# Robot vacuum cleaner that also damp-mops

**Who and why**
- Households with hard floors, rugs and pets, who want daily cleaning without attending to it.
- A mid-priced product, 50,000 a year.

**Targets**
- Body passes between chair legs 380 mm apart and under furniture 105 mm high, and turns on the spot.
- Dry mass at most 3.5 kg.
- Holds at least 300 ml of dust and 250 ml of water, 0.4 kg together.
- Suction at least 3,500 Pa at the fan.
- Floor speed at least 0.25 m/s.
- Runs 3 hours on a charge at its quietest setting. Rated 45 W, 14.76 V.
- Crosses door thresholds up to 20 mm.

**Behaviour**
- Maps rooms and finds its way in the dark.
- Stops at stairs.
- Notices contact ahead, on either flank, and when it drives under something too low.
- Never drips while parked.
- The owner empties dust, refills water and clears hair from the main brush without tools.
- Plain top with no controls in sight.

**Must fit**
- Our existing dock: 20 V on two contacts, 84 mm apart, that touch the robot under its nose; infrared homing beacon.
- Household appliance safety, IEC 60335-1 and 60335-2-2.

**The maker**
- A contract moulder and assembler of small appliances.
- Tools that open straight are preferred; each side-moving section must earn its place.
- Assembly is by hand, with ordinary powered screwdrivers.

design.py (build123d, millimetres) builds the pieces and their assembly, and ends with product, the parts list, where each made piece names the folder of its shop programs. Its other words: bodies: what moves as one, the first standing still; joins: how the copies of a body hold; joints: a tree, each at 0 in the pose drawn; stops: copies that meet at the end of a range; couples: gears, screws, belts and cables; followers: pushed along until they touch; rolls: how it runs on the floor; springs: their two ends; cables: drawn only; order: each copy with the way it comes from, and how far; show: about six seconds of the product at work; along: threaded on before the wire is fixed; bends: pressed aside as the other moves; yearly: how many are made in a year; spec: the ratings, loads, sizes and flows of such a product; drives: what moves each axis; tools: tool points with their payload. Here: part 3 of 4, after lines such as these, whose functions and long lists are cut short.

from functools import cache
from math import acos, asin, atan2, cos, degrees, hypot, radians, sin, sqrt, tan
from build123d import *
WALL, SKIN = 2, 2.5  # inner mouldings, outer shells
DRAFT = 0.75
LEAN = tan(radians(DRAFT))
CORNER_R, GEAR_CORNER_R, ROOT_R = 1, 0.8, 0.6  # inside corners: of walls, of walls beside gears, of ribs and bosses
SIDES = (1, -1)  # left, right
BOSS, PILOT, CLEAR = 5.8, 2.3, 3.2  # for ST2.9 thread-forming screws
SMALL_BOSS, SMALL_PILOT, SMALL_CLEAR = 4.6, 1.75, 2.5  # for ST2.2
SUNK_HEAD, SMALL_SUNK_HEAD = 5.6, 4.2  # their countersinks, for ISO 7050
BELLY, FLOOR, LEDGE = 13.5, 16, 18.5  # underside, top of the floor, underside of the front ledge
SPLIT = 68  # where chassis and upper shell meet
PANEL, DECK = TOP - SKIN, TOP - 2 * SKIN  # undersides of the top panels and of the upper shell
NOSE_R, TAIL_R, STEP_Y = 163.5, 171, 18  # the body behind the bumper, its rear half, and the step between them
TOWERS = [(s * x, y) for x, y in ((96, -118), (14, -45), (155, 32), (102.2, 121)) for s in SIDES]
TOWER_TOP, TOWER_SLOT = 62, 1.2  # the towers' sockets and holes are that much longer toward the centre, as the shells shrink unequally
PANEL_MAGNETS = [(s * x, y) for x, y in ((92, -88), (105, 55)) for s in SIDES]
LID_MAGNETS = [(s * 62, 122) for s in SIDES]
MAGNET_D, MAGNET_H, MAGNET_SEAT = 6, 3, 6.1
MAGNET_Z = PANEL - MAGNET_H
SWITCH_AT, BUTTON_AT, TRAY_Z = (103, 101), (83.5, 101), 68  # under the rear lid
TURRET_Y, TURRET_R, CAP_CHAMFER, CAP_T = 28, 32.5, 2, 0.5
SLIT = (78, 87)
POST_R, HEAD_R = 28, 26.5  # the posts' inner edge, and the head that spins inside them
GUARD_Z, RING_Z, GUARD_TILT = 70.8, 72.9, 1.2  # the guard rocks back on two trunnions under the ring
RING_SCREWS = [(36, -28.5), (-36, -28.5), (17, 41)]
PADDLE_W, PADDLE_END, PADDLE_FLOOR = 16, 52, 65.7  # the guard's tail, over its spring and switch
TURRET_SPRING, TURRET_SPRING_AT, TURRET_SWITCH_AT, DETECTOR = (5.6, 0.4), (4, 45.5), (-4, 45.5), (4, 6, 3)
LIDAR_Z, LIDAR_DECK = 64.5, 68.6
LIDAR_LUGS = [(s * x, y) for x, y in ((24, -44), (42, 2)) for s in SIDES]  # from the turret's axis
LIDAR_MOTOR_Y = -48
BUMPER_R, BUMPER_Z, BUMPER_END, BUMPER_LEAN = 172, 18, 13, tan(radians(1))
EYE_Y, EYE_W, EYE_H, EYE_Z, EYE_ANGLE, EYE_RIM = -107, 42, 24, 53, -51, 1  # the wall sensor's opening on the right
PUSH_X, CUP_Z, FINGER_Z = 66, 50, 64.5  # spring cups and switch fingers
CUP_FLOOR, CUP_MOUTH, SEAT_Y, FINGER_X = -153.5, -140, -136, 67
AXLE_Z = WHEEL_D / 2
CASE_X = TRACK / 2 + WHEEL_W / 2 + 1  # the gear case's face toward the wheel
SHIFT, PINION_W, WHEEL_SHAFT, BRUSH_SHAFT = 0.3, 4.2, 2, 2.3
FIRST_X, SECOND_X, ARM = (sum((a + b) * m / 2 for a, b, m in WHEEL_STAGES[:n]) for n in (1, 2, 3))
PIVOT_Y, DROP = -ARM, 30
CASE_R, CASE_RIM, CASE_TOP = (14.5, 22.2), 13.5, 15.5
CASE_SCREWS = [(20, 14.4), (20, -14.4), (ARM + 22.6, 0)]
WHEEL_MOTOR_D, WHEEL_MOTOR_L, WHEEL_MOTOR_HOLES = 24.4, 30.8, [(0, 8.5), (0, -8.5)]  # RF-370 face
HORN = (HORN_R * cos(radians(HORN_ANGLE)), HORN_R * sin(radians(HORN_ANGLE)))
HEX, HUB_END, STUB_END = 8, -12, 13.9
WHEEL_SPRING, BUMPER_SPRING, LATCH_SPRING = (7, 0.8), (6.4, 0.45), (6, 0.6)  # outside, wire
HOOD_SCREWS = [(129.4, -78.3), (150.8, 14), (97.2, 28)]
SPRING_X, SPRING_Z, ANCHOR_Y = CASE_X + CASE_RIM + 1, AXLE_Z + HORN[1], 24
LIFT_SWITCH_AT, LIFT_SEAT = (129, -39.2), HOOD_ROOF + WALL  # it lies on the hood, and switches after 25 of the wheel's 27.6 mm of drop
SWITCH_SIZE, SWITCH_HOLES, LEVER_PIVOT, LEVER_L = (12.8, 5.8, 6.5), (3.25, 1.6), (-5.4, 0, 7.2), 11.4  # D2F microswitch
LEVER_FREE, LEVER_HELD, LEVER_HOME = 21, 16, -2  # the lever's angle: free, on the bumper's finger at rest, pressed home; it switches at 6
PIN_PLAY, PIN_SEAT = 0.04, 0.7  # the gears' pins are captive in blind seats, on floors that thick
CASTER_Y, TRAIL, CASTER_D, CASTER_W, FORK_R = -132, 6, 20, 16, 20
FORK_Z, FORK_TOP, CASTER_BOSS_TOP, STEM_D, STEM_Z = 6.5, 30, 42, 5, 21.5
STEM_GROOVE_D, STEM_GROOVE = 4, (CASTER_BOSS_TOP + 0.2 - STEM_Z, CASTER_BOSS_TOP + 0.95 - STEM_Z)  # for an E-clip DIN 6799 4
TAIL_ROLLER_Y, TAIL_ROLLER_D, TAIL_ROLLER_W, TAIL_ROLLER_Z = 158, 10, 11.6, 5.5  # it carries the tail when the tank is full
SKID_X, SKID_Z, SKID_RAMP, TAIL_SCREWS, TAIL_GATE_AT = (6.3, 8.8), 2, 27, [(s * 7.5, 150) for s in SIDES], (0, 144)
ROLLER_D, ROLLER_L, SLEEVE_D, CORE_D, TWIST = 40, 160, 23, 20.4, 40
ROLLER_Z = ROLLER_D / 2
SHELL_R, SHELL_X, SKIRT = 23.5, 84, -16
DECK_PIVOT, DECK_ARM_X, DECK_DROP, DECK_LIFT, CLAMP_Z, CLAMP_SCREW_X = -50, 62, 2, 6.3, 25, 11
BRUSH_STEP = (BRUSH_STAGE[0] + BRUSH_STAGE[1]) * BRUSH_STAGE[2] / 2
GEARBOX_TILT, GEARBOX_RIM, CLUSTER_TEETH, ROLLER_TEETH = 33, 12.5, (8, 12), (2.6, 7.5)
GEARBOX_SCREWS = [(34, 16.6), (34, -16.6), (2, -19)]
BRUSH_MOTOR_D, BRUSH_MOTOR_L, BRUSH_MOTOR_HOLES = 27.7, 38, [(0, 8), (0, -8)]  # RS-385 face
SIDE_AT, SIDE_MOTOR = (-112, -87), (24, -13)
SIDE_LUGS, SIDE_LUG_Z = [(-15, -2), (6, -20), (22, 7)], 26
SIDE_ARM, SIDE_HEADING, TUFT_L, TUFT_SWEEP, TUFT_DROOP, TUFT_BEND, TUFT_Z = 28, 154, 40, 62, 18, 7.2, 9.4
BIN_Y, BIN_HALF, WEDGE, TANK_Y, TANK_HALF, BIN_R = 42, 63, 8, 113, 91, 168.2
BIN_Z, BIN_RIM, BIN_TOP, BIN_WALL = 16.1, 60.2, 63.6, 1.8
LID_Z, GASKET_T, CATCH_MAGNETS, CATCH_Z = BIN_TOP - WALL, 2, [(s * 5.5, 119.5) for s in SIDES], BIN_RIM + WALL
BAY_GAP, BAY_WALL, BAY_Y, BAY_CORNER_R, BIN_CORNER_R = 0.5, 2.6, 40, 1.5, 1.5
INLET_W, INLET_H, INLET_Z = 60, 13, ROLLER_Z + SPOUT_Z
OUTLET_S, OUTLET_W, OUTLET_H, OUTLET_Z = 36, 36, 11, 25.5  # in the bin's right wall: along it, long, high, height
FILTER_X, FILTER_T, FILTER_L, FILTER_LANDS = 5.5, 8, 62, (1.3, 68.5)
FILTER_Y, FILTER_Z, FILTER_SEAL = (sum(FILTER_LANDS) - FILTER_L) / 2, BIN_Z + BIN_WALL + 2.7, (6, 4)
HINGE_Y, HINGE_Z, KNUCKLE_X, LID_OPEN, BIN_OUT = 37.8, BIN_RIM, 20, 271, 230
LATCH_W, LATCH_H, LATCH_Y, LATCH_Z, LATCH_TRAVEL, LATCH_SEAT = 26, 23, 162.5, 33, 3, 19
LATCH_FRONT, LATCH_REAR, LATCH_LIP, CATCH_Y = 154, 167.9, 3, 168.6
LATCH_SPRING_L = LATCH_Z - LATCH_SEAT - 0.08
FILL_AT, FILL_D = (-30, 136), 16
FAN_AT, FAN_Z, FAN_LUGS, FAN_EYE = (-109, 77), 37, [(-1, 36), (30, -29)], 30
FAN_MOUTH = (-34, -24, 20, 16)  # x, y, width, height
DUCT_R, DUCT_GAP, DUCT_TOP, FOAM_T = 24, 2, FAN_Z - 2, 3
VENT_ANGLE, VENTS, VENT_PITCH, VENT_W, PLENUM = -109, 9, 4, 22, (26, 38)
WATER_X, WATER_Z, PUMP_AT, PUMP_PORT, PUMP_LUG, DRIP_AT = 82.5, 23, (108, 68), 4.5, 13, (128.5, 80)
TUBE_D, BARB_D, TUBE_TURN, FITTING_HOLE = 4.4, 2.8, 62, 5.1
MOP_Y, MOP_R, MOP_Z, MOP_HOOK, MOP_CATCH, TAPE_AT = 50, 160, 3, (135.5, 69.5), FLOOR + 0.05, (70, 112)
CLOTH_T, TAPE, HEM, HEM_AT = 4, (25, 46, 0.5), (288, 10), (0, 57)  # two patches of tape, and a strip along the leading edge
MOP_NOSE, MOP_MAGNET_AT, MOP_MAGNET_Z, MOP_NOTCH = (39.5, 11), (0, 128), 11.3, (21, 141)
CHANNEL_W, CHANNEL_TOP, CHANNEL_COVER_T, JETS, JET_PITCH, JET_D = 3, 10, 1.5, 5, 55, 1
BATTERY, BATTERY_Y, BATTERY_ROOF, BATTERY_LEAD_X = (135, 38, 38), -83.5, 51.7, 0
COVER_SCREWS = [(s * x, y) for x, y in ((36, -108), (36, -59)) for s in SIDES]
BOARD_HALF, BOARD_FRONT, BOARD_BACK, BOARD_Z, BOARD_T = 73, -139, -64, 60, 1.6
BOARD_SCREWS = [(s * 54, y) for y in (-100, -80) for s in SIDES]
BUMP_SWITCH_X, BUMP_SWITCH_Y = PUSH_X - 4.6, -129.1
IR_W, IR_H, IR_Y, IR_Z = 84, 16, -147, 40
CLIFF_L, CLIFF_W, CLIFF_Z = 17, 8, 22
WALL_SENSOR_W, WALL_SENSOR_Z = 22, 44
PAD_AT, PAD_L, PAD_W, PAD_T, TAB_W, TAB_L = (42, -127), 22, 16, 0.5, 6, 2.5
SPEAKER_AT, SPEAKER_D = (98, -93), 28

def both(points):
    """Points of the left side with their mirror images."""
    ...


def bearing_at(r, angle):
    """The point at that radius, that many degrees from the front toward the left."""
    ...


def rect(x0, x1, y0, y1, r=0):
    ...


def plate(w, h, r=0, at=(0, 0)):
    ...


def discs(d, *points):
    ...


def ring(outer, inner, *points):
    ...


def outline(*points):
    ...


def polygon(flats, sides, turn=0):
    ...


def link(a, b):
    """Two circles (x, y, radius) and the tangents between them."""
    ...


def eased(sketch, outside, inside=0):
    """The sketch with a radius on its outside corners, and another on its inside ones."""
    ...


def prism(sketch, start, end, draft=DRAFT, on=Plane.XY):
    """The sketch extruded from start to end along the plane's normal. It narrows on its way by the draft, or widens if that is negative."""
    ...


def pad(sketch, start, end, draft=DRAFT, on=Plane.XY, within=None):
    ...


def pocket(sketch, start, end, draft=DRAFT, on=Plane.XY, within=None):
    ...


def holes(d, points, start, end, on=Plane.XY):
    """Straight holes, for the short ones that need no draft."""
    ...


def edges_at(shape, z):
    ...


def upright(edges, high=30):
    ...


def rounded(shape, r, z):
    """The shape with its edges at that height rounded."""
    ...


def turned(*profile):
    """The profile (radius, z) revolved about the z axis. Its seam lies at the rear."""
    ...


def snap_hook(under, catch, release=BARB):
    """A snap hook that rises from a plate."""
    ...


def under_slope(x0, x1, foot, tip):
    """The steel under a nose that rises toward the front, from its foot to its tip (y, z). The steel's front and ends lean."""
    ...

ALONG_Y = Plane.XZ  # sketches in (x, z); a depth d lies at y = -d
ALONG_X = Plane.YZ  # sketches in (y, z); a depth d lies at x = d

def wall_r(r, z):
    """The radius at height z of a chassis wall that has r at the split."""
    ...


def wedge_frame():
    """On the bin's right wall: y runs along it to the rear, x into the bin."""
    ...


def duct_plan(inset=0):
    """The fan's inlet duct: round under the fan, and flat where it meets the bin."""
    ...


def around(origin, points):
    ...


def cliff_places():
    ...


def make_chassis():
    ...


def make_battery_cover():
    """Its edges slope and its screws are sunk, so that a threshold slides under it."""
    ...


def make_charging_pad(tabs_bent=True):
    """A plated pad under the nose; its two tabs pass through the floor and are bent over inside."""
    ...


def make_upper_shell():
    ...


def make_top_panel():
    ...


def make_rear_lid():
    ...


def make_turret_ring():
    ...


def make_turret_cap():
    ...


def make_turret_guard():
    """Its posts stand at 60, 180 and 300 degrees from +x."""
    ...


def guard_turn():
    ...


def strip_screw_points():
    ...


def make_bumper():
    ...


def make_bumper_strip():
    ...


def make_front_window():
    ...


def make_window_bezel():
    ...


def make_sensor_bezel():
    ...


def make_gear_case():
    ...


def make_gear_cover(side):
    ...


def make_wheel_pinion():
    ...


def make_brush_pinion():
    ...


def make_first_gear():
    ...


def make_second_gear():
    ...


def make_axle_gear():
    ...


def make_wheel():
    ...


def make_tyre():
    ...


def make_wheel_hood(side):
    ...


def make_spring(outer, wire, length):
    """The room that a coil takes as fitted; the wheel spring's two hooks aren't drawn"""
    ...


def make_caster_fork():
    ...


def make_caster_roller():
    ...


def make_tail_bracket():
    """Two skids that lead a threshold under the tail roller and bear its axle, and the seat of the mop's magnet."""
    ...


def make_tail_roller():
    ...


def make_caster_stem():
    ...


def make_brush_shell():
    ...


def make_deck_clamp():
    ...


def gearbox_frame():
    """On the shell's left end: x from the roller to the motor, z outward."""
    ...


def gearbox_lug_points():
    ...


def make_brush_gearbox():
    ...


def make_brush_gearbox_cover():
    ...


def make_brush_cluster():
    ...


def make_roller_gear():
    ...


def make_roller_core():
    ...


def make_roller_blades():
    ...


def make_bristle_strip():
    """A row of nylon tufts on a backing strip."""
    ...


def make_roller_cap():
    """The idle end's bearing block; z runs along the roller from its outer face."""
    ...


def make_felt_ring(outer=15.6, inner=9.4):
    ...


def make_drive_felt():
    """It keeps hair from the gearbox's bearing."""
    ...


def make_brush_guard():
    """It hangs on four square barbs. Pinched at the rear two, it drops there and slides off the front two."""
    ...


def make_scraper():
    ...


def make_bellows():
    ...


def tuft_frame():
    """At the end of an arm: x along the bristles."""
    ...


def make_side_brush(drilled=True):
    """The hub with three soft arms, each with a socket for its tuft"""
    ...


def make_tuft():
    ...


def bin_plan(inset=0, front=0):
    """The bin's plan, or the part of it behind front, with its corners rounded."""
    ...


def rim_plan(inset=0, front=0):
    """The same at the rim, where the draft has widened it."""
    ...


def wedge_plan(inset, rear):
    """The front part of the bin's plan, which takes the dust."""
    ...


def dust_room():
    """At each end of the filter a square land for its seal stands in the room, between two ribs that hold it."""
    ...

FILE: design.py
def bin_ports():
    """Dust inlet, air outlet and water outlet."""
    outlet_y = BIN_Y + OUTLET_S * cos(radians(WEDGE))
    return [prism(plate(INLET_W, INLET_H, 3, (0, INLET_Z)), -BIN_Y - 2.2, 0, 0, ALONG_Y),
            prism(plate(OUTLET_W, OUTLET_H, 2, (outlet_y, OUTLET_Z)), -50, -130, 0, ALONG_X) & wedge_frame() * prism(rect(-80, 2.2, -30, 100), 0, 60, 0),
            prism(discs(7, (WATER_X, WATER_Z)), -TANK_Y - 2.2, 0, 0, ALONG_Y)]


def hinge_pin_way(d):
    return prism(discs(d, (HINGE_Y, HINGE_Z)), -120, 120, 0, ALONG_X)


def make_bin():
    floor = BIN_Z + BIN_WALL
    with BuildPart() as tub:
        pad(bin_plan(), BIN_Z, BIN_RIM, -DRAFT)
        fillet(edges_at(tub.part, BIN_Z), CORNER_R + BIN_WALL)
        # two beads on the left wall bear the push of the duct's gasket
        pad(discs(2, *[(BIN_HALF - 0.6 + s * tan(radians(WEDGE)), BIN_Y + s) for s in (20, 55)]), floor + 1.5, BIN_RIM, -DRAFT)
        tank = rounded(prism(bin_plan(BIN_WALL, TANK_Y + BIN_WALL), floor, BIN_RIM, -DRAFT), CORNER_R, floor)
        add([dust_room(), tank], mode=Mode.SUBTRACT)
        # knuckles of the lid's hinge
        for side in SIDES:
            pad(discs(5.2, (HINGE_Y, HINGE_Z)) + rect(HINGE_Y, BIN_Y, HINGE_Z - 2.6, HINGE_Z), side * KNUCKLE_X, side * (KNUCKLE_X + 4), 0, ALONG_X,
                within=prism(plate(3.6, 40, 0, (side * (KNUCKLE_X + 2), HINGE_Y)), HINGE_Z, 40) + prism(plate(3.6, 40, 0, (side * (KNUCKLE_X + 2), HINGE_Y)), HINGE_Z, 70))
        add([*bin_ports(), hinge_pin_way(1.98)], mode=Mode.SUBTRACT)
    return tub.part


def dust_plan(inset=0):
    """The rim of the dust room: the bin's wedge, up to the middle of the wall to the tank."""
    at_rim = inset - (BIN_RIM - BIN_Z) * LEAN
    return eased(wedge_plan(at_rim, TANK_Y + 0.2 - inset), BIN_CORNER_R + BIN_WALL - at_rim)


def make_bin_lid():
    """It folds right back, until it lies on the bin's front wall."""
    tongue = CATCH_Z + 2.1
    with BuildPart() as lid:
        pad(dust_plan(), LID_Z, BIN_TOP, 0)
        for side in SIDES:
            pad(discs(5.2, (HINGE_Y, HINGE_Z)) + rect(HINGE_Y, HINGE_Y + 2.6, HINGE_Z, LID_Z) + rect(HINGE_Y, BIN_Y + 1, LID_Z, BIN_TOP),
                side * (KNUCKLE_X - 0.1), side * (KNUCKLE_X - 6), 0, ALONG_X)
        # a finger tongue over the tank, with the magnets that hold the lid on its gasket
        pad(rect(-11, 11, TANK_Y - 3, TANK_Y + 17), tongue, tongue + WALL, 0)
        pad(rect(-11, 11, TANK_Y - 3, TANK_Y + 0.2), BIN_TOP, tongue, 0)
        pad(discs(9, *CATCH_MAGNETS), tongue, CATCH_Z + 0.2, 0)
        holes(MAGNET_SEAT, CATCH_MAGNETS, CATCH_Z, CATCH_Z + MAGNET_H)
        add(hinge_pin_way(2.2), mode=Mode.SUBTRACT)
    return lid.part


def make_lid_gasket():
    with BuildPart() as gasket:
        band = wedge_frame() * plate(3.2, 100, 0, (FILTER_X + FILTER_T / 2, 40))  # over the filter
        pad(dust_plan() - (dust_plan(3) - band), 0, GASKET_T, 0)
    return gasket.part


def make_bin_flap():
    with BuildPart() as flap:
        pad(plate(INLET_W + 6, INLET_H + 10, 3, (0, 2)), 0, 0.5, 0)
    return flap.part


def make_tank_lid():
    with BuildPart() as lid:
        pad(rim_plan() & rect(-100, 100, TANK_Y + 0.5, 200), BIN_RIM, BIN_RIM + WALL, 0)
        pad(rim_plan(BIN_WALL + 0.1, TANK_Y + 1.35) - rim_plan(BIN_WALL + 1.4, TANK_Y + 2.65), BIN_RIM, BIN_RIM - 2, 0)
        holes(FILL_D, [FILL_AT], BIN_RIM, BIN_RIM + WALL)
        pad(discs(9, *CATCH_MAGNETS), BIN_RIM, CATCH_Z - MAGNET_H - 1.2, 0)
        holes(MAGNET_SEAT, CATCH_MAGNETS, CATCH_Z - MAGNET_H, CATCH_Z)
    return lid.part


def make_fill_plug():
    r = FILL_D / 2
    with BuildPart() as plug:
        add(turned((r - 2, -4), (r - 0.4, -4), (r + 0.7, -2.6), (r + 0.3, -WALL), (r + 0.3, 0), (r + 2.5, 0), (r + 2.5, 1.6), (0, 1.6), (0, 0), (r - 2.1, 0)))
        pad(link((r, 0, 3.5), (r + 7, 0, 3.5)), 0, 1.6, 0)
        holes(0.6, [(0, 0)], 0, 1.6)  # breather, too fine for the tank's head of water to pass
    return plug.part


def tail_cone(r):
    return turned((0, 0), (wall_r(r, 0), 0), (wall_r(r, 100), 100), (0, 100))


def fascia_back():
    return BIN_R + 0.05 + (SPLIT - BIN_Z) * LEAN


def latch_window():
    """Its sill lies under the latch's lip, even when that is pressed down."""
    return prism(rect(WALL - LATCH_W / 2, LATCH_W / 2 - WALL, LATCH_Z + 0.5, LATCH_Z + LATCH_H - 2.5, 2), -160, -200, 0, ALONG_Y)


def make_bin_fascia():
    with BuildPart() as fascia:
        pad(rect(-TANK_HALF, TANK_HALF, BIN_Z + 0.4, SPLIT - 0.4, 2), -120, -200, 0, ALONG_Y, within=tail_cone(TAIL_R) - tail_cone(fascia_back()))
        # the latch's channel, with the spring's seat as its floor
        channel = rect(-LATCH_W / 2 - 1.7, LATCH_W / 2 + 1.7, LATCH_SEAT - 1.7, BIN_RIM) - rect(-LATCH_W / 2 - 0.35, LATCH_W / 2 + 0.35, LATCH_SEAT - 0.1, SPLIT, CORNER_R)
        pad(channel, -LATCH_FRONT - 0.1, -TAIL_R - 1, -DRAFT, ALONG_Y, within=tail_cone(TAIL_R - 1))
        fillet(upright(fascia.edges(Select.NEW)), ROOT_R)
        # stops above and below the latch's body
        for z in (LATCH_Z - LATCH_TRAVEL - 0.8, LATCH_Z + LATCH_H + 0.8):
            pad(Sketch([plate(4, 1.6, 0, (s * (LATCH_W / 2 - 1.4), z)).face() for s in SIDES]), WALL - LATCH_REAR + 0.2, -TAIL_R, 0, ALONG_Y, within=tail_cone(TAIL_R - 1))
        add(latch_window(), mode=Mode.SUBTRACT)
    return fascia.part


def latch_ramp():
    """The foot and the tip (y, z) of the slope on which the latch's blade is pressed down as the bin goes in."""
    return (LATCH_Y, BIN_TOP + 2), (CATCH_Y - 0.8, SPLIT + LATCH_TRAVEL - 0.6)


def make_bin_latch():
    """A frame for a fingertip, which presses it down and draws the bin out by its lip. Its blade leans on the tank's rim and catches behind the upper shell's skirt."""
    half, roof, back, (foot, tip) = LATCH_W / 2, LATCH_Z + LATCH_H, LATCH_REAR - WALL, latch_ramp()
    blade = outline((LATCH_Y, roof - 1), (back, roof - 1), (back, BIN_TOP), (CATCH_Y, BIN_TOP + 1.5), (CATCH_Y, tip[1]), tip, foot)
    heel = outline((LATCH_FRONT, roof - 1), (LATCH_Y, roof - 1), foot, (LATCH_FRONT, BIN_RIM))
    with BuildPart() as latch:
        for end in (LATCH_FRONT, LATCH_REAR):
            pad(rect(-half, half, LATCH_Z, roof, 1), -LATCH_Y, -end, DRAFT, ALONG_Y)
        fillet(latch.faces().sort_by(Axis.Y)[-1].edges(), ROOT_R)
        pad(blade, -8, 8, 0, ALONG_X, within=prism(plate(12, 200), -LATCH_Y, -180, DRAFT, ALONG_Y))
        pad(heel, -8, 8, 0, ALONG_X, within=prism(plate(2.6, 200), -LATCH_Y, -150, DRAFT, ALONG_Y))
        pad(discs(4, (0, LATCH_Y)), LATCH_Z + 1, LATCH_Z - 7, 2)
        pocket(rect(WALL - half, half - WALL, LATCH_Z + WALL, roof - WALL, 1), -back, -LATCH_FRONT, -DRAFT, ALONG_Y)
        pocket(rect(WALL + 0.4 - half, half - WALL - 0.4, LATCH_Z + WALL + LATCH_LIP, roof - WALL - 0.4, 1), -back, -LATCH_REAR, 0, ALONG_Y)
    return latch.part


# ================================================================ air path
def duct_mouth():
    outlet_y = BIN_Y + OUTLET_S * cos(radians(WEDGE))
    return prism(plate(OUTLET_W, OUTLET_H, 2, (outlet_y, OUTLET_Z)), -90, -20, 0, ALONG_X) & wedge_frame() * prism(rect(-DUCT_GAP - 2.8, 80, -30, 100), 0, 60, 0)


def make_fan_duct():
    with BuildPart() as duct:
        pad(duct_plan(), FLOOR, DUCT_TOP)
        fillet(edges_at(duct.part, DUCT_TOP).sort_by(Axis.X)[:-1], CORNER_R + 1.5)  # its face to the bin stays flat for the gasket
        pocket(duct_plan(WALL), FLOOR, DUCT_TOP - WALL)
        fillet(edges_at(duct.part, DUCT_TOP - WALL), CORNER_R)
        holes(FAN_EYE, [FAN_AT], DUCT_TOP - WALL, DUCT_TOP)
        add(duct_mouth(), mode=Mode.SUBTRACT)
    return duct.part


def make_duct_gasket():
    with BuildPart() as gasket:
        pad(plate(OUTLET_W + 8, OUTLET_H + 7, 3) - plate(OUTLET_W + 0.6, OUTLET_H, 2), 0, FOAM_T, 0)
    return gasket.part


def make_fan_seal():
    with BuildPart() as seal:
        pad(ring(FAN_EYE + 12, FAN_EYE + 1), 0, FOAM_T, 0)
    return seal.part


def foam_plane():
    """The exhaust foam's inner face, square to the vents."""
    way = Vector(*bearing_at(1, VENT_ANGLE))
    return Plane(way * (wall_r(TAIL_R, FAN_Z) - SKIN - 5.6) + Vector(0, 0, FAN_Z + FAN_MOUTH[3] / 2), x_dir=Vector(0, 0, 1).cross(way), z_dir=way)


def make_exhaust_duct():
    """A collar that is stretched over the fan's mouth, and a box that spreads the air over the foam."""
    x, y, w, h = FAN_MOUTH
    mouth, middle = FAN_AT[0] + x, (FAN_AT[1] + y, FAN_Z + h / 2)
    with BuildPart() as duct:
        pad(plate(w + 3.6, h + 3.6, 3.8, middle), mouth, mouth + 2.6, 0, ALONG_X)
        pad(plate(*PLENUM, 3, middle), mouth, -170, 0, ALONG_X)
        pocket(plate(PLENUM[0] - 3.6, PLENUM[1] - 3.6, 1.2, middle), mouth - 1.8, -170, 0, ALONG_X)
        pocket(plate(w - 0.4, h - 0.4, 1.8, middle), mouth + 2.6, -170, 0, ALONG_X)
        pocket(plate(80, 80), 0, 30, 0, foam_plane())
    return duct.part


def make_exhaust_foam():
    with BuildPart() as foam:
        pad(plate(PLENUM[0] + 4, PLENUM[1] + 2, 2), 0, 5, 0)
    return foam.part


# ================================================================ mop
def mop_plan(inset=0, front=None):
    """A segment of a disc, with a notch for the tail roller."""
    width, start = MOP_NOTCH
    return (discs(2 * (MOP_R - inset)) & rect(-200, 200, front or MOP_Y + inset, 200)) - rect(-width / 2 - inset, width / 2 + inset, start - inset, 200, 3 + inset)


def channel_plan(wall=0):
    """The water channel, with a well under the drip elbow's nozzle."""
    (x, y), r = DRIP_AT, CHANNEL_W / 2 + wall
    return link((-(JETS - 1) * JET_PITCH / 2, y, r), (x, y, r)) + discs(7.4 + 2 * wall, DRIP_AT)


def under_mop_nose():
    return under_slope(-HEM[0] / 2 - 4, HEM[0] / 2 + 4, (MOP_Y, MOP_Z), MOP_NOSE)


def mop_hook_places():
    return [Location((s * MOP_HOOK[0], MOP_HOOK[1], 0), (0, 0, s * 90)) for s in SIDES]

def make_mop_plate():
    top, (nose_y, nose_z), sunk = MOP_Z + SKIN, MOP_NOSE, CLOTH_T + 2 * TAPE[2]
    rim = top + 2.8
    with BuildPart() as carrier:
        pad(mop_plan(), MOP_Z, rim)
        pocket(mop_plan(1.6), rim, top)
        # a nose that slides over thresholds
        nose = outline((MOP_Y, MOP_Z), (nose_y, nose_z), (nose_y, nose_z + 1.4), (nose_y + 1.5, nose_z + 1.4), (MOP_Y - 3.5, rim), (MOP_Y + 1, rim), (MOP_Y + 1, MOP_Z))
        pad(nose, -HEM[0] / 2 - 4, HEM[0] / 2 + 4, 0, ALONG_X)
        # a closed channel: the pump's bursts fill it, and leave by five equal jets
        pad(channel_plan(1.8), CHANNEL_TOP, top - 1, -DRAFT)
        pocket(channel_plan(), CHANNEL_TOP, top)
        holes(JET_D, [((k - (JETS - 1) / 2) * JET_PITCH, DRIP_AT[1]) for k in range(JETS)], MOP_Z, top)
        # the hook tapes are sunk, so that the cloth lies on the plate
        for (w, h), at in ((HEM, HEM_AT), *[(TAPE[:2], at) for at in both([TAPE_AT])]):
            pad(plate(w + 3, h + 3, 1, at), top - 1, sunk + WALL, 0)
            pocket(plate(w + 0.6, h + 0.6, 0, at), MOP_Z, sunk, 0)
        # ribs that bear on the chassis, and the magnet that holds the rear up
        pad(Sketch([plate(1.5, 20, 0, at).face() for at in both([(118, 64), (45, 64), (45, 135), (100, 104)])]), top, BELLY)
        pad(discs(9, MOP_MAGNET_AT), MOP_MAGNET_Z, top - 1, -DRAFT)
        holes(MAGNET_SEAT, [MOP_MAGNET_AT], MOP_MAGNET_Z - MAGNET_H, MOP_MAGNET_Z)
        pocket(discs(5, MOP_MAGNET_AT), MOP_Z, MOP_MAGNET_Z - MAGNET_H - 1.6)
        with Locations(*mop_hook_places()):
            snap_hook(MOP_Z, MOP_CATCH)
    return carrier.part


def make_channel_cover():
    """It closes the channel, and grips the nozzle as the mop is clipped on."""
    with BuildPart() as cover:
        pad(channel_plan(1.8) - discs(4.6, DRIP_AT), 0, CHANNEL_COVER_T, 0)
    return cover.part


def make_mop_cloth():
    """The plate presses its pile by a quarter, which loads it on the floor. Its leading edge lies behind the plate's nose."""
    with BuildPart() as cloth:
        pad(mop_plan(-1, MOP_Y + 1.5), 0, CLOTH_T, 0)
    return cloth.part


def make_tape(length, width):
    with BuildPart() as tape:
        pad(plate(length, width), 0, TAPE[2], 0)
    return tape.part


# ================================================================ circuit boards, bare
def make_main_board():
    with BuildPart() as board:
        pad(rect(-BOARD_HALF, BOARD_HALF, BOARD_FRONT, BOARD_BACK, 3), 0, BOARD_T, 0)
        holes(2.7, BOARD_SCREWS, 0, BOARD_T)
    return board.part


def make_infrared_board():
    with BuildPart() as board:
        pad(plate(IR_W, IR_H), 0, BOARD_T, 0)
    return board.part


# ================================================================ bought parts, to their outer sizes
def make_screw(d, length, head, high, point=0.8):
    """A pan head with a cross recess; it bears on z = 0."""
    with BuildPart() as screw:
        tip = [(0.1 * d, -length), (d / 2, -length + point * d)] if point > 0.2 else [(0.38 * d, -length), (d / 2, -length + point * d)]
        add(turned((0, -length), *tip, (d / 2, 0), (head / 2, 0), (head / 2, 0.55 * high), (0.32 * head, high), (0, high)))
        pocket(plate(0.5 * head, 0.12 * head) + plate(0.12 * head, 0.5 * head), high, 0.4 * high, 0)
    return screw.part


def make_sunk_screw(d, length, head):
    """ISO 7050; its countersink's rim is at z = 0."""
    cone = (head - d) / 2
    with BuildPart() as screw:
        add(turned((0, -length), (0.1 * d, -length), (d / 2, 0.8 * d - length), (d / 2, -cone), (head / 2 - 0.05, -0.05), (0, -0.05)))
        pocket(plate(0.5 * head, 0.12 * head) + plate(0.12 * head, 0.5 * head), 0, -0.9 * cone, 0)
    return screw.part


def make_pin(d, length):
    with BuildPart() as pin:
        add(turned((0, 0), (0.4 * d, 0), (d / 2, 0.1 * d), (d / 2, length - 0.1 * d), (0.4 * d, length), (0, length)))
    return pin.part


def make_bearing_ring(bore, outside, width, outer):
    """One ring of a shielded ball bearing; the outer one carries balls and shields."""
    land = bore + 0.32 * (outside - bore)
    with BuildPart() as race:
        if outer:
            shield, r = outside / 2 - 0.13 * (outside - bore), land / 2 + 0.1
            add(turned((r, 0.3), (shield, 0.3), (shield, 0), (outside / 2, 0), (outside / 2, width), (shield, width), (shield, width - 0.3), (r, width - 0.3)))
        else:
            pad(ring(land, bore), 0, width, 0)
    return race.part


def make_e_clip():
    with BuildPart() as clip:
        pad(ring(9, STEM_GROOVE_D) - outline((0.9, -1.7), (5, -2), (5, 2), (0.9, 1.7)), 0, 0.7, 0)
    return clip.part


def make_magnet():
    with BuildPart() as magnet:
        Cylinder(MAGNET_D / 2, MAGNET_H, align=(Align.CENTER, Align.CENTER, Align.MIN))
        chamfer(magnet.edges().filter_by(GeomType.CIRCLE), 0.2)
    return magnet.part


def motor_can(d, length, nose, shaft, screw, face_holes):
    """A brushed motor's can behind its face at z = 0, with vents and end bell."""
    r = d / 2
    add(turned((0, -length - 1), (4, -length - 1), (4, -length), (r - 0.6, -length), (r, -length + 0.6), (r, -0.8), (r - 0.8, 0), (nose / 2, 0), (nose / 2, 1.6), (0, 1.6)))
    pocket(ring(d + 1, d - 0.6), -length + 3, -length + 3.5, 0)
    pocket(Sketch([plate(2, 7, 0, (s * r, 0)).face() for s in SIDES]), -length + 6, -length + 8.5, 0)
    holes(screw, face_holes, 0, -4)
    holes(shaft + 0.06, [(0, 0)], -length - 5, 2)


def make_wheel_motor():
    tail = -WHEEL_MOTOR_L - 1
    with BuildPart() as motor:
        motor_can(WHEEL_MOTOR_D, WHEEL_MOTOR_L, 6.2, WHEEL_SHAFT, 3, WHEEL_MOTOR_HOLES)
        pad(ring(WHEEL_MOTOR_D - 0.4, 3), tail, tail - 1.2, 0)  # encoder board
        pad(Sketch([plate(4, 1.6, 0, (0, s * 8.4)).face() for s in SIDES]), tail - 1.2, tail - 4.4, 0)  # Hall sensors
        pad(plate(3.6, 10, 0, (9, 0)), tail - 1.2, tail - 6, 0)  # socket
    return motor.part


def make_wheel_rotor():
    tail = -WHEEL_MOTOR_L - 3
    with BuildPart() as rotor:
        add(turned((0, tail - 2.5), (6.5, tail - 2.5), (6.5, tail), (1, tail), (1, 4), (1.02, 4.2), (1.02, 8.2), (0.7, 8.5), (0, 8.5)))
    return rotor.part


def make_brush_motor():
    with BuildPart() as motor:
        motor_can(BRUSH_MOTOR_D, BRUSH_MOTOR_L, 10, BRUSH_SHAFT, 2.5, BRUSH_MOTOR_HOLES)
        pad(Sketch([plate(2.8, 0.5, 0, (0, s * 10)).face() for s in SIDES]), -BRUSH_MOTOR_L, -BRUSH_MOTOR_L - 4, 0)
    return motor.part


def make_brush_rotor():
    with BuildPart() as rotor:
        add(turned((0, -BRUSH_MOTOR_L - 2), (1.15, -BRUSH_MOTOR_L - 2), (1.15, 7.7), (1.17, 7.9), (1.17, 11.7), (0.85, 12), (0, 12)))
    return rotor.part


def make_side_gearmotor():
    x, y = SIDE_MOTOR
    with BuildPart() as unit:
        pad(link((0, 0, 10.5), (x, y, 13.2)), FLOOR + 0.5, 29, 0)
        fillet(unit.edges().group_by(Axis.Z)[-1], 1.5)
        pad(Sketch([link((u, v, 3.4), ((u + x / 2) / 2, (v + y / 2) / 2, 3.4)).face() for u, v in SIDE_LUGS]), SIDE_LUG_Z, SIDE_LUG_Z + WALL, 0)
        with Locations((x, y)):
            add(turned((0, 29), (12.2, 29), (12.2, 53.4), (11.6, 54), (3.5, 54), (3.5, 55), (0, 55)))
            pad(Sketch([plate(2, 0.5, 0, (0, s * 8)).face() for s in SIDES]), 54, 57, 0)
        pad(discs(11.7), FLOOR + 0.5, BELLY, 0)
        holes(8.1, [(0, 0)], BELLY, 26)
        holes(SMALL_CLEAR, SIDE_LUGS, SIDE_LUG_Z, SIDE_LUG_Z + WALL)
    return unit.part


def make_side_output():
    with BuildPart() as shaft:
        pad(discs(8), BELLY - 0.6, 25.9, 0)
        pad(polygon(5, 4, 45), BELLY - 0.6, 9.2, 0)
        holes(SMALL_PILOT, [(0, 0)], 9.2, 17)
    return shaft.part


def make_fan_housing():
    """Scroll, motor and driver board of the blower; its eye looks down."""
    x, y, w, h = FAN_MOUTH
    with BuildPart() as blower:
        pad(discs(64, (1, -2)), 0, h, 0)
        fillet(blower.edges().group_by(Axis.Z)[-1], 4)
        pad(plate(w, h, 2, (y, h / 2)), 1, x, 0, ALONG_X)
        pad(Sketch([link((u, v, 3.6), (u * 0.6, v * 0.6, 5)).face() for u, v in FAN_LUGS]), 0, WALL, 0)
        pad(discs(42), h, h + 3, 0)
        pad(discs(26), h + 3, h + 7, 0)
        pad(polygon(32, 6), h + 7, h + 8.2, 0)
        pad(plate(10, 4.5, 0, (0, -11)), h + 8.2, h + 12, 0)
        pocket(discs(58, (1, -2)), 1.5, h - 1.8, 0)
        pocket(plate(w - 3, h - 3.3, 1, (y, h / 2 - 0.15)), 1, x, 0, ALONG_X)
        holes(FAN_EYE, [(0, 0)], 0, 1.5)
        holes(3.06, [(0, 0)], h - 2, h + 6)
        holes(CLEAR, FAN_LUGS, 0, WALL)
    return blower.part


def make_impeller():
    h = FAN_MOUTH[3]
    with BuildPart() as impeller:
        add(turned((0, 6), (2.5, 6), (8, h - 3.6), (24, h - 3.6), (24, h - 2.6), (1.5, h - 2.6), (1.5, h + 5.9), (0, h + 5.9)))
        pad(ring(48, FAN_EYE), 2.2, 3.2, 0)
        with PolarLocations(0, 9):
            pad(ring(37.6, 36, (8, -14)) & ring(47.6, 22) & rect(6, 30, -9, 20), 3, h - 3, 0)
    return impeller.part


def make_lidar_base():
    """Base with belt cover, bearing drum, motor and socket; about the turret's axis."""
    with BuildPart() as base:
        pad(link((0, 0, 35.6), (0, LIDAR_MOTOR_Y, 13.5)), LIDAR_Z, LIDAR_DECK, 0)
        chamfer(base.edges().group_by(Axis.Z)[-1], 1)
        pad(Sketch([link((x, y, 3.8), (x * 0.4, y * 0.8, 5)).face() for x, y in LIDAR_LUGS]), LIDAR_Z, LIDAR_Z + WALL, 0)
        pad(discs(2 * HEAD_R), LIDAR_DECK, PANEL, 0)
        pad(discs(24.4, (0, LIDAR_MOTOR_Y)), LIDAR_Z, LIDAR_Z - 12, 0)
        pad(plate(14, 6, 0, (-16, -24)), LIDAR_Z, LIDAR_Z - 4.5, 0)
        holes(30.1, [(0, 0)], LIDAR_Z + 2, PANEL)
        holes(CLEAR, LIDAR_LUGS, LIDAR_Z, LIDAR_Z + WALL)
    return base.part


def make_lidar_head():
    with BuildPart() as head:
        add(turned((0, LIDAR_Z + 2.1), (15, LIDAR_Z + 2.1), (15, PANEL + 0.3), (HEAD_R, PANEL + 0.3), (HEAD_R, 89.5), (HEAD_R - 1.5, 91), (0, 91)))
        pocket(discs(6, (-9, sum(SLIT) / 2)) + plate(8, 6, 2, (8, sum(SLIT) / 2)), -21, -30, 0, ALONG_Y)  # laser and lens
    return head.part


def make_battery():
    length, width, height = BATTERY
    with BuildPart() as pack:
        pad(plate(width, height, 8, (0, height / 2)), -length / 2, length / 2, 0, ALONG_X)
        fillet(pack.faces().filter_by(Plane.YZ).edges(), 1.5)
    return pack.part


def make_microswitch():
    """Its terminals are at z = 0, its button looks toward +z."""
    length, width, height = SWITCH_SIZE
    with BuildPart() as switch:
        pad(plate(length, width), 0, height, 0)
        pad(plate(1.2, 2.8, 0, (-2, 0)), height, height + 0.4, 0)
        pad(Sketch([plate(1.8, 0.8, 0, (LEVER_PIVOT[0], s * 2.3)).face() for s in SIDES]), height, LEVER_PIVOT[2] + 0.9, 0)
        pad(Sketch([plate(0.9, 0.4, 0, (x, 0)).face() for x in (-5.1, 0, 5.1)]), 0, -2.5, 0)
        holes(1.06, [LEVER_PIVOT[::2]], -5, 5, ALONG_Y)
        holes(2, both([SWITCH_HOLES]), -5, 5, ALONG_Y)
    return switch.part


def make_switch_lever():
    """The microswitch's lever, from its pivot along x."""
    with BuildPart() as lever:
        pad(rect(0, LEVER_L, -0.15, 0.15), -1.8, 1.8, 0, ALONG_Y)
        pad(discs(1), -2.7, 2.7, 0, ALONG_Y)
    return lever.part


def make_detector():
    """A small push switch; its two terminals look toward -x."""
    width, length, height = DETECTOR
    with BuildPart() as switch:
        pad(plate(width, length), 0, height, 0)
        pad(Sketch([plate(2, 0.8, 0, (-width / 2 - 0.5, s * 1.2)).face() for s in SIDES]), 0.8, 1.1, 0)
        holes(1.66, [(0, 0)], 0.3, height)
    return switch.part


def make_plunger():
    """The push switch's plunger: it has 1.6 mm of travel, and switches after 0.6."""
    top = GUARD_Z - PADDLE_FLOOR
    with BuildPart() as plunger:
        add(turned((0, 1.9), (0.8, 1.9), (0.8, top - 0.4), (0.4, top), (0, top)))
    return plunger.part


def make_cliff_sensor():
    with BuildPart() as sensor:
        pad(plate(CLIFF_L, CLIFF_W), 0, 9, 0)
        pad(discs(4, *both([(3.8, 0)])), 0, -3, 8)
        pad(plate(9, 4.4), 9, 13, 0)
    return sensor.part


def make_wall_sensor():
    """It slides down over the edges of its notch; it looks toward -y."""
    height = SPLIT - WALL_SENSOR_Z - 0.1
    with BuildPart() as sensor:
        pad(rect(-WALL_SENSOR_W / 2, WALL_SENSOR_W / 2, -NOSE_R - 0.4, -NOSE_R + 11), 0, height, 0)
        pad(plate(WALL_SENSOR_W + 4, 1.2, 0, (0, -NOSE_R - 0.2)) + plate(WALL_SENSOR_W + 4, 1.2, 0, (0, -NOSE_R + 4)), 0, height, 0)
        pocket(discs(6.5, *both([(5.5, EYE_Z - WALL_SENSOR_Z)])), NOSE_R + 1, NOSE_R - 2, 10, ALONG_Y)
    return sensor.part


def make_speaker():
    with BuildPart() as speaker:
        add(turned((0, 1.4), (11.5, 0.6), (11.5, 0), (SPEAKER_D / 2, 0), (SPEAKER_D / 2, 2.6), (8, 3.4), (8, 5.5), (0, 5.5)))
        pad(Sketch([plate(2, 2, 0, (-10.5, s * 3)).face() for s in SIDES]), 2.4, 3.8, 0)
    return speaker.part


def make_rocker_switch():
    with BuildPart() as switch:
        pad(plate(21, 15), 0, 2, 0)
        pad(plate(19, 12.7), 0, -11, 0)
        for side in SIDES:  # its clips
            pad(outline((side * 9.5, -WALL), (side * 10.1, -WALL), (side * 9.5, -7)), -3, 3, 0, ALONG_Y)
        pad(Sketch([plate(0.8, 4.8, 0, (s * 3.5, 0)).face() for s in SIDES]), -11, -17.1, 0)
        pad(outline((-7.8, 2), (8.3, 2), (8.3, 5.1), (0, 3.1), (-8.3, 3.1)), -5, 5, 0, ALONG_Y)
    return switch.part


def make_push_button():
    with BuildPart() as button:
        add(turned((0, -12), (5, -12), (5, -6), (5.5, -WALL), (5, -WALL), (5, 0), (6.4, 0), (6.4, 1.2), (5.8, 1.8), (4, 1.8), (4, 3.6), (3.4, 4.2), (0, 4.2)))
        pad(Sketch([plate(0.5, 2.8, 0, (s * 2.5, 0)).face() for s in SIDES]), -12, -16, 0)
    return button.part


def make_filter():
    """A pleated cassette with a frame; air passes along x."""
    height, folds = BIN_RIM - FILTER_Z, 28
    zigzag = [(0.8 + (FILTER_T - 2) * (k % 2), 1.5 + (FILTER_L - 3) * k / folds) for k in range(folds + 1)]
    with BuildPart() as cassette:
        pad(rect(0, FILTER_L, 0, height) - rect(2.5, FILTER_L - 2.5, 2.5, height - 2.5), 0, FILTER_T, 0, ALONG_X)
        pad(outline(*zigzag, *[(x + 0.9, y) for x, y in zigzag[::-1]]), 2, height - 2, 0)
    return cassette.part


def make_filter_seal():
    """Foam tape round the cassette's ends and bottom; the bin squeezes it by a third, and the lid's gasket closes the top."""
    (width, thick), height = FILTER_SEAL, BIN_RIM - FILTER_Z
    with BuildPart() as seal:
        pad(rect(-thick, FILTER_L + thick, -thick, height) - rect(0, FILTER_L, 0, height), (FILTER_T - width) / 2, (FILTER_T + width) / 2, 0, ALONG_X)
    return seal.part


def barb():
    """A hose barb for a bore of 2.8, along z."""
    return turned((0, 0), (BARB_D / 2, 0), (BARB_D / 2, 3.5), (BARB_D / 2 + 0.3, 3.5), (BARB_D / 2 - 0.1, 6), (0, 6))


def make_pump():
    """Head with two barbs toward -y, motor behind; z = 0 at the barbs."""
    ports = both([(PUMP_PORT, 0)])
    with BuildPart() as pump:
        pad(plate(18, 18, 3, (0, 3)), 0, -16, 0, ALONG_Y)
        pad(discs(15.5, (0, 3)), -16, -40, 0, ALONG_Y)
        pad(Sketch([plate(0.4, 2, 0, (s * 5, 3)).face() for s in SIDES]), -40, -42.5, 0, ALONG_Y)
        add([Location((x, 0, 0), (90, 0, 0)) * barb() for x, _ in ports])
        pad(link((-PUMP_LUG, 8, 3.2), (PUMP_LUG, 8, 3.2)), 1, 3, 0)
        holes(1.8, ports, 6, -8, ALONG_Y)
        pocket(plate(13, 6, 2), -5, -9, 0, ALONG_Y)
        holes(SMALL_CLEAR, both([(PUMP_LUG, 8)]), 1, 3)
    return pump.part


def make_spigot():
    """A bulkhead barb whose nose opens the tank's valve; z = 0 at the wall's inner face."""
    wall = BAY_WALL - 0.1
    with BuildPart() as spigot:
        add(turned((0, -wall - 1.2), (3.6, -wall - 1.2), (3.6, -wall), (2.5, -wall), (2.5, -0.4), (1.7, -0.4), (1.7, 5), (1.1, 6), (0, 6)))
        add(Location((0, 0, -wall - 1), (180, 0, 0)) * barb())
        holes(1.8, [(0, 0)], -wall - 7, 6)
    return spigot.part


def make_tank_valve():
    """A self-closing grommet, drawn as the spigot holds it open; z = 0 at the tank's outer face."""
    with BuildPart() as valve:
        add(turned((2, -0.5), (4.4, -0.5), (4.4, 0), (3.6, 0), (3.6, BIN_WALL), (4.3, BIN_WALL), (2.4, 4.4), (1.5, 4.4), (1.5, 0.4)))
    return valve.part


def make_drip_elbow():
    with BuildPart() as elbow:
        add(turned((0, CHANNEL_TOP - 1.5), (1.9, CHANNEL_TOP - 1.5), (2.5, CHANNEL_TOP - 0.2), (2.5, FLOOR), (3.6, FLOOR), (3.6, FLOOR + 1.2), (2.5, FLOOR + 1.2), (2.5, WATER_Z + 2.5), (0, WATER_Z + 2.5)))
        pad(discs(BARB_D, (0, WATER_Z)), 0, 2.5, 0, ALONG_Y)
        add(Location((0, -2.5, WATER_Z), (90, 0, 0)) * barb())
        holes(1.8, [(0, WATER_Z)], 0, 9, ALONG_Y)
        holes(2.2, [(0, 0)], 0, WATER_Z + 1.2)
    return elbow.part


def make_tube(x0, y0, x1, y1):
    """A length of silicone tube in a U, from one barb to the next."""
    with BuildPart() as tube:
        with BuildLine() as way:
            Line((x0, y0), (x0, TUBE_TURN))
            ThreePointArc((x0, TUBE_TURN), ((x0 + x1) / 2, TUBE_TURN - abs(x1 - x0) / 2), (x1, TUBE_TURN))
            Line((x1, TUBE_TURN), (x1, y1))
        sweep(Plane((x0, y0, 0), z_dir=(0, -1, 0)) * ring(TUBE_D, BARB_D), way.wire())
    return tube.part


# ================================================================ places
FLIP = Rot(180, 0, 0)
TURRET = Pos(0, TURRET_Y, 0)
CASTER = Pos(0, CASTER_Y, 0)
BRUSH_DECK = Pos(0, 0, ROLLER_Z)
GEARBOX = BRUSH_DECK * gearbox_frame()
ROLLER = GEARBOX * Pos(0, 0, -SHELL_X)
BRUSH_MOTOR = GEARBOX * Pos(2 * BRUSH_STEP, 0, 0)
SIDE = Pos(*SIDE_AT, 0)
SIDE_BRUSH = SIDE * Rot(0, 0, SIDE_HEADING)
BLOWER = Pos(*FAN_AT, FAN_Z)
ARMS = [Location(Plane((s * CASE_X, PIVOT_Y, AXLE_Z), x_dir=(0, 1, 0), z_dir=(s, 0, 0))) for s in SIDES]
AXLES = [arm * Pos(ARM, 0, 0) for arm in ARMS]
LIFT_SWITCHES = [Location((s * LIFT_SWITCH_AT[0], LIFT_SWITCH_AT[1], LIFT_SEAT + SWITCH_SIZE[1] / 2), (90, 0, 90 - 90 * s)) for s in SIDES]
BUMP_SWITCHES = [Location((s * BUMP_SWITCH_X, BUMP_SWITCH_Y, BOARD_Z + BOARD_T + SWITCH_SIZE[1] / 2), (90, 0, 90 - 90 * s)) for s in SIDES]
TURRET_SWITCH, TURRET_SEAT = (TURRET * Pos(*at, PADDLE_FLOOR) for at in (TURRET_SWITCH_AT, TURRET_SPRING_AT))
FILTER = wedge_frame() * Pos(FILTER_X, FILTER_Y, FILTER_Z)
TO_REAR = Rot(-90, 0, 0)  # turns a piece's z to +y
WHEEL_SPRING_Y = (PIVOT_Y + HORN[0] + 5.6, ANCHOR_Y - 3)
BUMPER_SEAT = SEAT_Y - (BOARD_Z - CUP_Z + 3.2) * LEAN
FLAP = Location((0, BIN_Y + BIN_WALL - (INLET_Z - BIN_Z - BIN_WALL) * LEAN, INLET_Z), (90 + DRAFT, 0, 0)) * Pos(0, 0, -0.5)
DUCT_FACE = wedge_frame() * Pos(-DUCT_GAP - (OUTLET_Z - FLOOR) * LEAN, OUTLET_S, OUTLET_Z) * Rot(0, -DRAFT, 0) * Location(ALONG_X)

if __name__ == "__main__":
    screw, small_screw, long_screw = make_screw(2.9, 9.5, 5.5, 2.4), make_screw(2.2, 6.5, 4.2, 1.8), make_screw(2.2, 9.5, 4.2, 1.8)
    m3_screw, m25_screw = make_screw(3, 5, 5.6, 2.4, 0.12), make_screw(2.5, 5, 5, 2.1, 0.12)
    sunk_screw, small_sunk_screw, hem_tape = make_sunk_screw(2.9, 9.5, SUNK_HEAD), make_sunk_screw(2.2, 8, SMALL_SUNK_HEAD), make_tape(*HEM)
    magnet, charging_pad, cliff_sensor, deck_clamp, tuft, bristle_strip = make_magnet(), make_charging_pad(), make_cliff_sensor(), make_deck_clamp(), make_tuft(), make_bristle_strip()
    gear_case, wheel_motor, wheel_rotor, wheel, tyre = make_gear_case(), make_wheel_motor(), make_wheel_rotor(), make_wheel(), make_tyre()
    wheel_pinion, first_gear, second_gear, axle_gear = make_wheel_pinion(), make_first_gear(), make_second_gear(), make_axle_gear()
    thin_pin, gear_pin, microswitch, lever, tape = make_pin(2, 14), make_pin(3, 16), make_microswitch(), make_switch_lever(), make_tape(*TAPE[:2])
    axle_rings, stub_rings = ([make_bearing_ring(*size, outer) for outer in (True, False)] for size in ((10, 19, 5), (5, 11, 5)))
    wheel_spring, bumper_spring = make_spring(*WHEEL_SPRING, WHEEL_SPRING_Y[1] - WHEEL_SPRING_Y[0]), make_spring(*BUMPER_SPRING, BUMPER_SEAT - CUP_FLOOR)
    assembly = Compound(children=[
        Location() * make_chassis(),  # Chassis-1
        Location() * make_battery_cover(),  # Battery cover-1
        *[Pos(x, y, BELLY - WALL) * FLIP * sunk_screw for x, y in COVER_SCREWS],  # Cover screw
        Pos(0, BATTERY_Y, BELLY) * make_battery(),  # Battery-1
        *[Pos(x, y, BELLY) * charging_pad for x, y in both([PAD_AT])],  # Charging pad
        *[place * Pos(0, 0, CLIFF_Z) * cliff_sensor for place in cliff_places()],  # Cliff sensor
        Location((0, 0, WALL_SENSOR_Z), (0, 0, EYE_ANGLE)) * make_wall_sensor(),  # Wall sensor-1
        Pos(*SPEAKER_AT, FLOOR) * make_speaker(),  # Speaker-1
        Pos(0, 0, BOARD_Z) * make_main_board(),  # Main board-1
        *[Pos(x, y, BOARD_Z + BOARD_T) * small_screw for x, y in BOARD_SCREWS],  # Board screw
        *[place * microswitch for place in BUMP_SWITCHES],  # Bumper switch
        *[place * Location(LEVER_PIVOT, (0, -LEVER_HELD, 0)) * lever for place in BUMP_SWITCHES],  # Bumper switch lever
        Location((0, IR_Y, IR_Z + IR_H / 2), (90, 0, 0)) * make_infrared_board(),  # Infrared board-1
        Location() * make_upper_shell(),  # Upper shell-1
        *[Pos(x, y, TOWER_TOP - WALL) * FLIP * screw for x, y in TOWERS],  # Shell screw
        Location() * make_top_panel(),  # Top panel-1
        Location() * make_rear_lid(),  # Rear lid-1
        *[Pos(x, y, z) * magnet for z in (MAGNET_Z - MAGNET_H, MAGNET_Z) for x, y in PANEL_MAGNETS + LID_MAGNETS],  # Magnet
        Pos(*SWITCH_AT, TRAY_Z) * make_rocker_switch(),  # Main switch-1
        Pos(*BUTTON_AT, TRAY_Z) * make_push_button(),  # Start button-1
        TURRET * make_turret_ring(),  # Turret ring-1
        TURRET * Rot(0, 0, guard_turn()) * make_turret_guard(),  # Turret guard-1
        TURRET * make_turret_cap(),  # Turret cap-1
        *[TURRET * Pos(x, y, PANEL) * small_sunk_screw for x, y in RING_SCREWS],  # Turret screw
        TURRET_SEAT * make_spring(*TURRET_SPRING, GUARD_Z - PADDLE_FLOOR),  # Turret spring-1
        TURRET_SWITCH * make_detector(),  # Turret switch-1
        TURRET_SWITCH * make_plunger(),  # Turret switch plunger-1
        TURRET * make_lidar_base(),  # Lidar base-1
        TURRET * make_lidar_head(),  # Lidar head-1
        *[TURRET * Pos(x, y, LIDAR_Z) * FLIP * screw for x, y in LIDAR_LUGS],  # Lidar screw
        Location() * make_bumper(),  # Bumper-1
        Location() * make_bumper_strip(),  # Bumper strip-1
        *[Pos(x, y, BUMPER_Z - WALL) * FLIP * small_sunk_screw for x, y in strip_screw_points()],  # Strip screw
        Location() * make_front_window(),  # Front window-1
        Location() * make_window_bezel(),  # Window bezel-1
        Location() * make_sensor_bezel(),  # Sensor bezel-1
        *[Pos(s * PUSH_X, CUP_FLOOR, CUP_Z) * TO_REAR * bumper_spring for s in SIDES],  # Bumper spring
        Location() * make_wheel_hood(1),  # Left wheel hood-1
        Location() * make_wheel_hood(-1),  # Right wheel hood-1
        *[Pos(x, y, AXLE_Z + WALL) * screw for x, y in both(HOOD_SCREWS)],  # Hood screw
        *[place * microswitch for place in LIFT_SWITCHES],  # Lift switch
        *[place * Location(LEVER_PIVOT, (0, -LEVER_FREE, 0)) * lever for place in LIFT_SWITCHES],  # Lift switch lever
        *[Pos(s * SPRING_X, WHEEL_SPRING_Y[0], SPRING_Z) * TO_REAR * wheel_spring for s in SIDES],  # Wheel spring
        *[arm * gear_case for arm in ARMS],  # Gear case
        ARMS[0] * make_gear_cover(1),  # Left gear cover-1
        ARMS[1] * make_gear_cover(-1),  # Right gear cover-1
        *[arm * Pos(x, y, CASE_TOP) * long_screw for arm in ARMS for x, y in CASE_SCREWS],  # Case screw
        *[arm * wheel_motor for arm in ARMS],  # Wheel motor
        *[arm * wheel_rotor for arm in ARMS],  # Wheel motor rotor
        *[arm * Pos(x, y, WALL) * m3_screw for arm in ARMS for x, y in WHEEL_MOTOR_HOLES],  # Wheel motor screw
        *[arm * Pos(0, 0, 4.2) * wheel_pinion for arm in ARMS],  # Wheel pinion
        *[arm * Pos(FIRST_X, 0, PIN_SEAT) * thin_pin for arm in ARMS],  # First pin
        *[arm * Pos(SECOND_X, 0, PIN_SEAT - 1) * gear_pin for arm in ARMS],  # Second pin
        *[arm * Pos(FIRST_X, 0, 0) * first_gear for arm in ARMS],  # First gear
        *[arm * Pos(SECOND_X, 0, 0) * second_gear for arm in ARMS],  # Second gear
        *[axle * axle_gear for axle in AXLES],  # Axle gear
        *[axle * Pos(0, 0, -4) * axle_rings[0] for axle in AXLES],  # Axle bearing outer
        *[axle * Pos(0, 0, -4) * axle_rings[1] for axle in AXLES],  # Axle bearing inner
        *[axle * Pos(0, 0, 9) * stub_rings[0] for axle in AXLES],  # Stub bearing outer
        *[axle * Pos(0, 0, 9) * stub_rings[1] for axle in AXLES],  # Stub bearing inner
        *[axle * wheel for axle in AXLES],  # Wheel
        *[axle * tyre for axle in AXLES],  # Tyre
        *[axle * Pos(0, 0, HUB_END - WALL) * FLIP * screw for axle in AXLES],  # Wheel screw
        CASTER * make_caster_fork(),  # Caster fork-1
        CASTER * Pos(0, 0, STEM_Z) * make_caster_stem(),  # Caster stem-1
        CASTER * Pos(0, 0, STEM_Z + STEM_GROOVE[0]) * make_e_clip(),  # Caster clip-1
        CASTER * Location((0, TRAIL, CASTER_D / 2), (0, 90, 0)) * make_caster_roller(),  # Caster roller-1
        CASTER * Location((-15, TRAIL, CASTER_D / 2), (0, 90, 0)) * make_pin(3, 30),  # Caster axle-1
        Location() * make_tail_bracket(),  # Tail bracket-1
        *[Pos(x, y, FLOOR) * small_sunk_screw for x, y in TAIL_SCREWS],  # Tail screw
        Location((0, TAIL_ROLLER_Y, TAIL_ROLLER_Z), (0, 90, 0)) * make_tail_roller(),  # Tail roller-1
        Location((-9, TAIL_ROLLER_Y, TAIL_ROLLER_Z), (0, 90, 0)) * make_pin(3, 18),  # Tail axle-1
        BRUSH_DECK * make_brush_shell(),  # Brush shell-1
        *[Pos(s * DECK_ARM_X, DECK_PIVOT, CLAMP_Z) * deck_clamp for s in SIDES],  # Deck clamp
        *[Pos(s * DECK_ARM_X + t * CLAMP_SCREW_X, DECK_PIVOT, CLAMP_Z + WALL) * screw for s in SIDES for t in SIDES],  # Clamp screw
        GEARBOX * make_brush_gearbox(),  # Brush gearbox-1
        GEARBOX * make_brush_gearbox_cover(),  # Brush gearbox cover-1
        *[GEARBOX * Pos(x, y, GEARBOX_RIM + WALL) * long_screw for x, y in GEARBOX_SCREWS],  # Gearbox screw
        *[GEARBOX * Pos(x, y, WALL) * screw for x, y in gearbox_lug_points()],  # Gearbox lug screw
        BRUSH_MOTOR * make_brush_motor(),  # Brush motor-1
        BRUSH_MOTOR * make_brush_rotor(),  # Brush motor rotor-1
        *[BRUSH_MOTOR * Pos(x, y, WALL) * m25_screw for x, y in BRUSH_MOTOR_HOLES],  # Brush motor screw
        BRUSH_MOTOR * Pos(0, 0, 7.9) * make_brush_pinion(),  # Brush pinion-1
        GEARBOX * Pos(BRUSH_STEP, 0, PIN_SEAT) * make_pin(3, 14),  # Cluster pin-1
        GEARBOX * Pos(BRUSH_STEP, 0, 0) * make_brush_cluster(),  # Brush cluster gear-1
        GEARBOX * make_roller_gear(),  # Roller gear-1
        GEARBOX * Pos(0, 0, -1.9) * make_bearing_ring(12, 18, 4, True),  # Drive bearing outer-1
        GEARBOX * Pos(0, 0, -1.9) * make_bearing_ring(12, 18, 4, False),  # Drive bearing inner-1
        ROLLER * make_roller_core(),  # Roller core-1
        ROLLER * make_roller_blades(),  # Roller blades-1
        *[ROLLER * Rot(0, 0, turn) * bristle_strip for turn in (90, 270)],  # Bristle strip
        ROLLER * Pos(0, 0, -ROLLER_L / 2) * make_bearing_ring(7, 17, 5, True),  # Idle bearing outer-1
        ROLLER * Pos(0, 0, -ROLLER_L / 2) * make_bearing_ring(7, 17, 5, False),  # Idle bearing inner-1
        BRUSH_DECK * Location(ALONG_X.offset(-SHELL_X - 7)) * make_roller_cap(),  # Roller cap-1
        ROLLER * Pos(0, 0, -ROLLER_L / 2 - 2) * make_felt_ring(),  # Felt ring-1
        ROLLER * Pos(0, 0, ROLLER_L / 2 - 1) * make_drive_felt(),  # Drive felt-1

        BRUSH_DECK * make_brush_guard(),  # Brush guard-1
        BRUSH_DECK * Pos(0, 17.2, SKIRT - WALL - 1.5) * make_scraper(),  # Scraper-1
        BRUSH_DECK * make_bellows(),  # Bellows-1
        SIDE * make_side_gearmotor(),  # Side gearmotor-1
        SIDE_BRUSH * make_side_output(),  # Side gearmotor output-1
        *[SIDE * Pos(x, y, SIDE_LUG_Z + WALL) * small_screw for x, y in SIDE_LUGS],  # Gearmotor screw
        SIDE_BRUSH * make_side_brush(),  # Side brush-1
        *[SIDE_BRUSH * Rot(0, 0, turn) * tuft_frame() * tuft for turn in (0, 120, 240)],  # Tuft
        SIDE * Pos(0, 0, 7.6) * FLIP * small_screw,  # Side brush screw-1
        Location() * make_fan_duct(),  # Fan duct-1
        DUCT_FACE * make_duct_gasket(),  # Duct gasket-1
        Pos(*FAN_AT, DUCT_TOP) * make_fan_seal(),  # Fan seal-1
        BLOWER * make_fan_housing(),  # Fan housing-1
        BLOWER * make_impeller(),  # Fan impeller-1
        *[BLOWER * Pos(x, y, WALL) * screw for x, y in FAN_LUGS],  # Fan screw
        Location() * make_exhaust_duct(),  # Exhaust duct-1
        Location(foam_plane()) * make_exhaust_foam(),  # Exhaust foam-1
        Location() * make_bin(),  # Bin-1
        Location() * make_bin_lid(),  # Bin lid-1
        Pos(0, 0, LID_Z - GASKET_T) * make_lid_gasket(),  # Lid gasket-1
        *[Pos(x, y, z) * magnet for z in (CATCH_Z - MAGNET_H, CATCH_Z) for x, y in CATCH_MAGNETS],  # Catch magnet
        Location((-25, HINGE_Y, HINGE_Z), (0, 90, 0)) * make_pin(2, 50),  # Hinge pin-1
        FLAP * make_bin_flap(),  # Bin flap-1
        FILTER * make_filter(),  # Filter-1
        FILTER * make_filter_seal(),  # Filter seal-1
        Location() * make_tank_lid(),  # Tank lid-1
        Pos(*FILL_AT, BIN_RIM + WALL) * make_fill_plug(),  # Fill plug-1
        Pos(WATER_X, TANK_Y - 0.09, WATER_Z) * TO_REAR * make_tank_valve(),  # Tank valve-1
        Location() * make_bin_fascia(),  # Bin fascia-1
        Location() * make_bin_latch(),  # Bin latch-1
        Pos(0, LATCH_Y, LATCH_Z - LATCH_SPRING_L) * make_spring(*LATCH_SPRING, LATCH_SPRING_L),  # Latch spring-1
        Pos(WATER_X, TANK_Y - BAY_GAP - 0.1, WATER_Z) * TO_REAR * make_spigot(),  # Water spigot-1
        Pos(*PUMP_AT, WATER_Z) * make_pump(),  # Pump-1
        *[Pos(x, y, WATER_Z + 3) * small_screw for x, y in around(PUMP_AT, both([(PUMP_LUG, 8)]))],  # Pump screw
        Pos(*DRIP_AT, 0) * make_drip_elbow(),  # Drip elbow-1
        Pos(0, 0, WATER_Z) * make_tube(WATER_X, TANK_Y - 4.6, PUMP_AT[0] - PUMP_PORT, PUMP_AT[1] - 0.3),  # Suction tube-1
        Pos(0, 0, WATER_Z) * make_tube(PUMP_AT[0] + PUMP_PORT, PUMP_AT[1] - 0.3, DRIP_AT[0], DRIP_AT[1] - 3),  # Drip tube-1
        Location() * make_mop_plate(),  # Mop plate-1
        *[Pos(x, y, CLOTH_T + TAPE[2]) * tape for x, y in both([TAPE_AT])],  # Hook tape
        *[Pos(x, y, CLOTH_T) * tape for x, y in both([TAPE_AT])],  # Loop tape
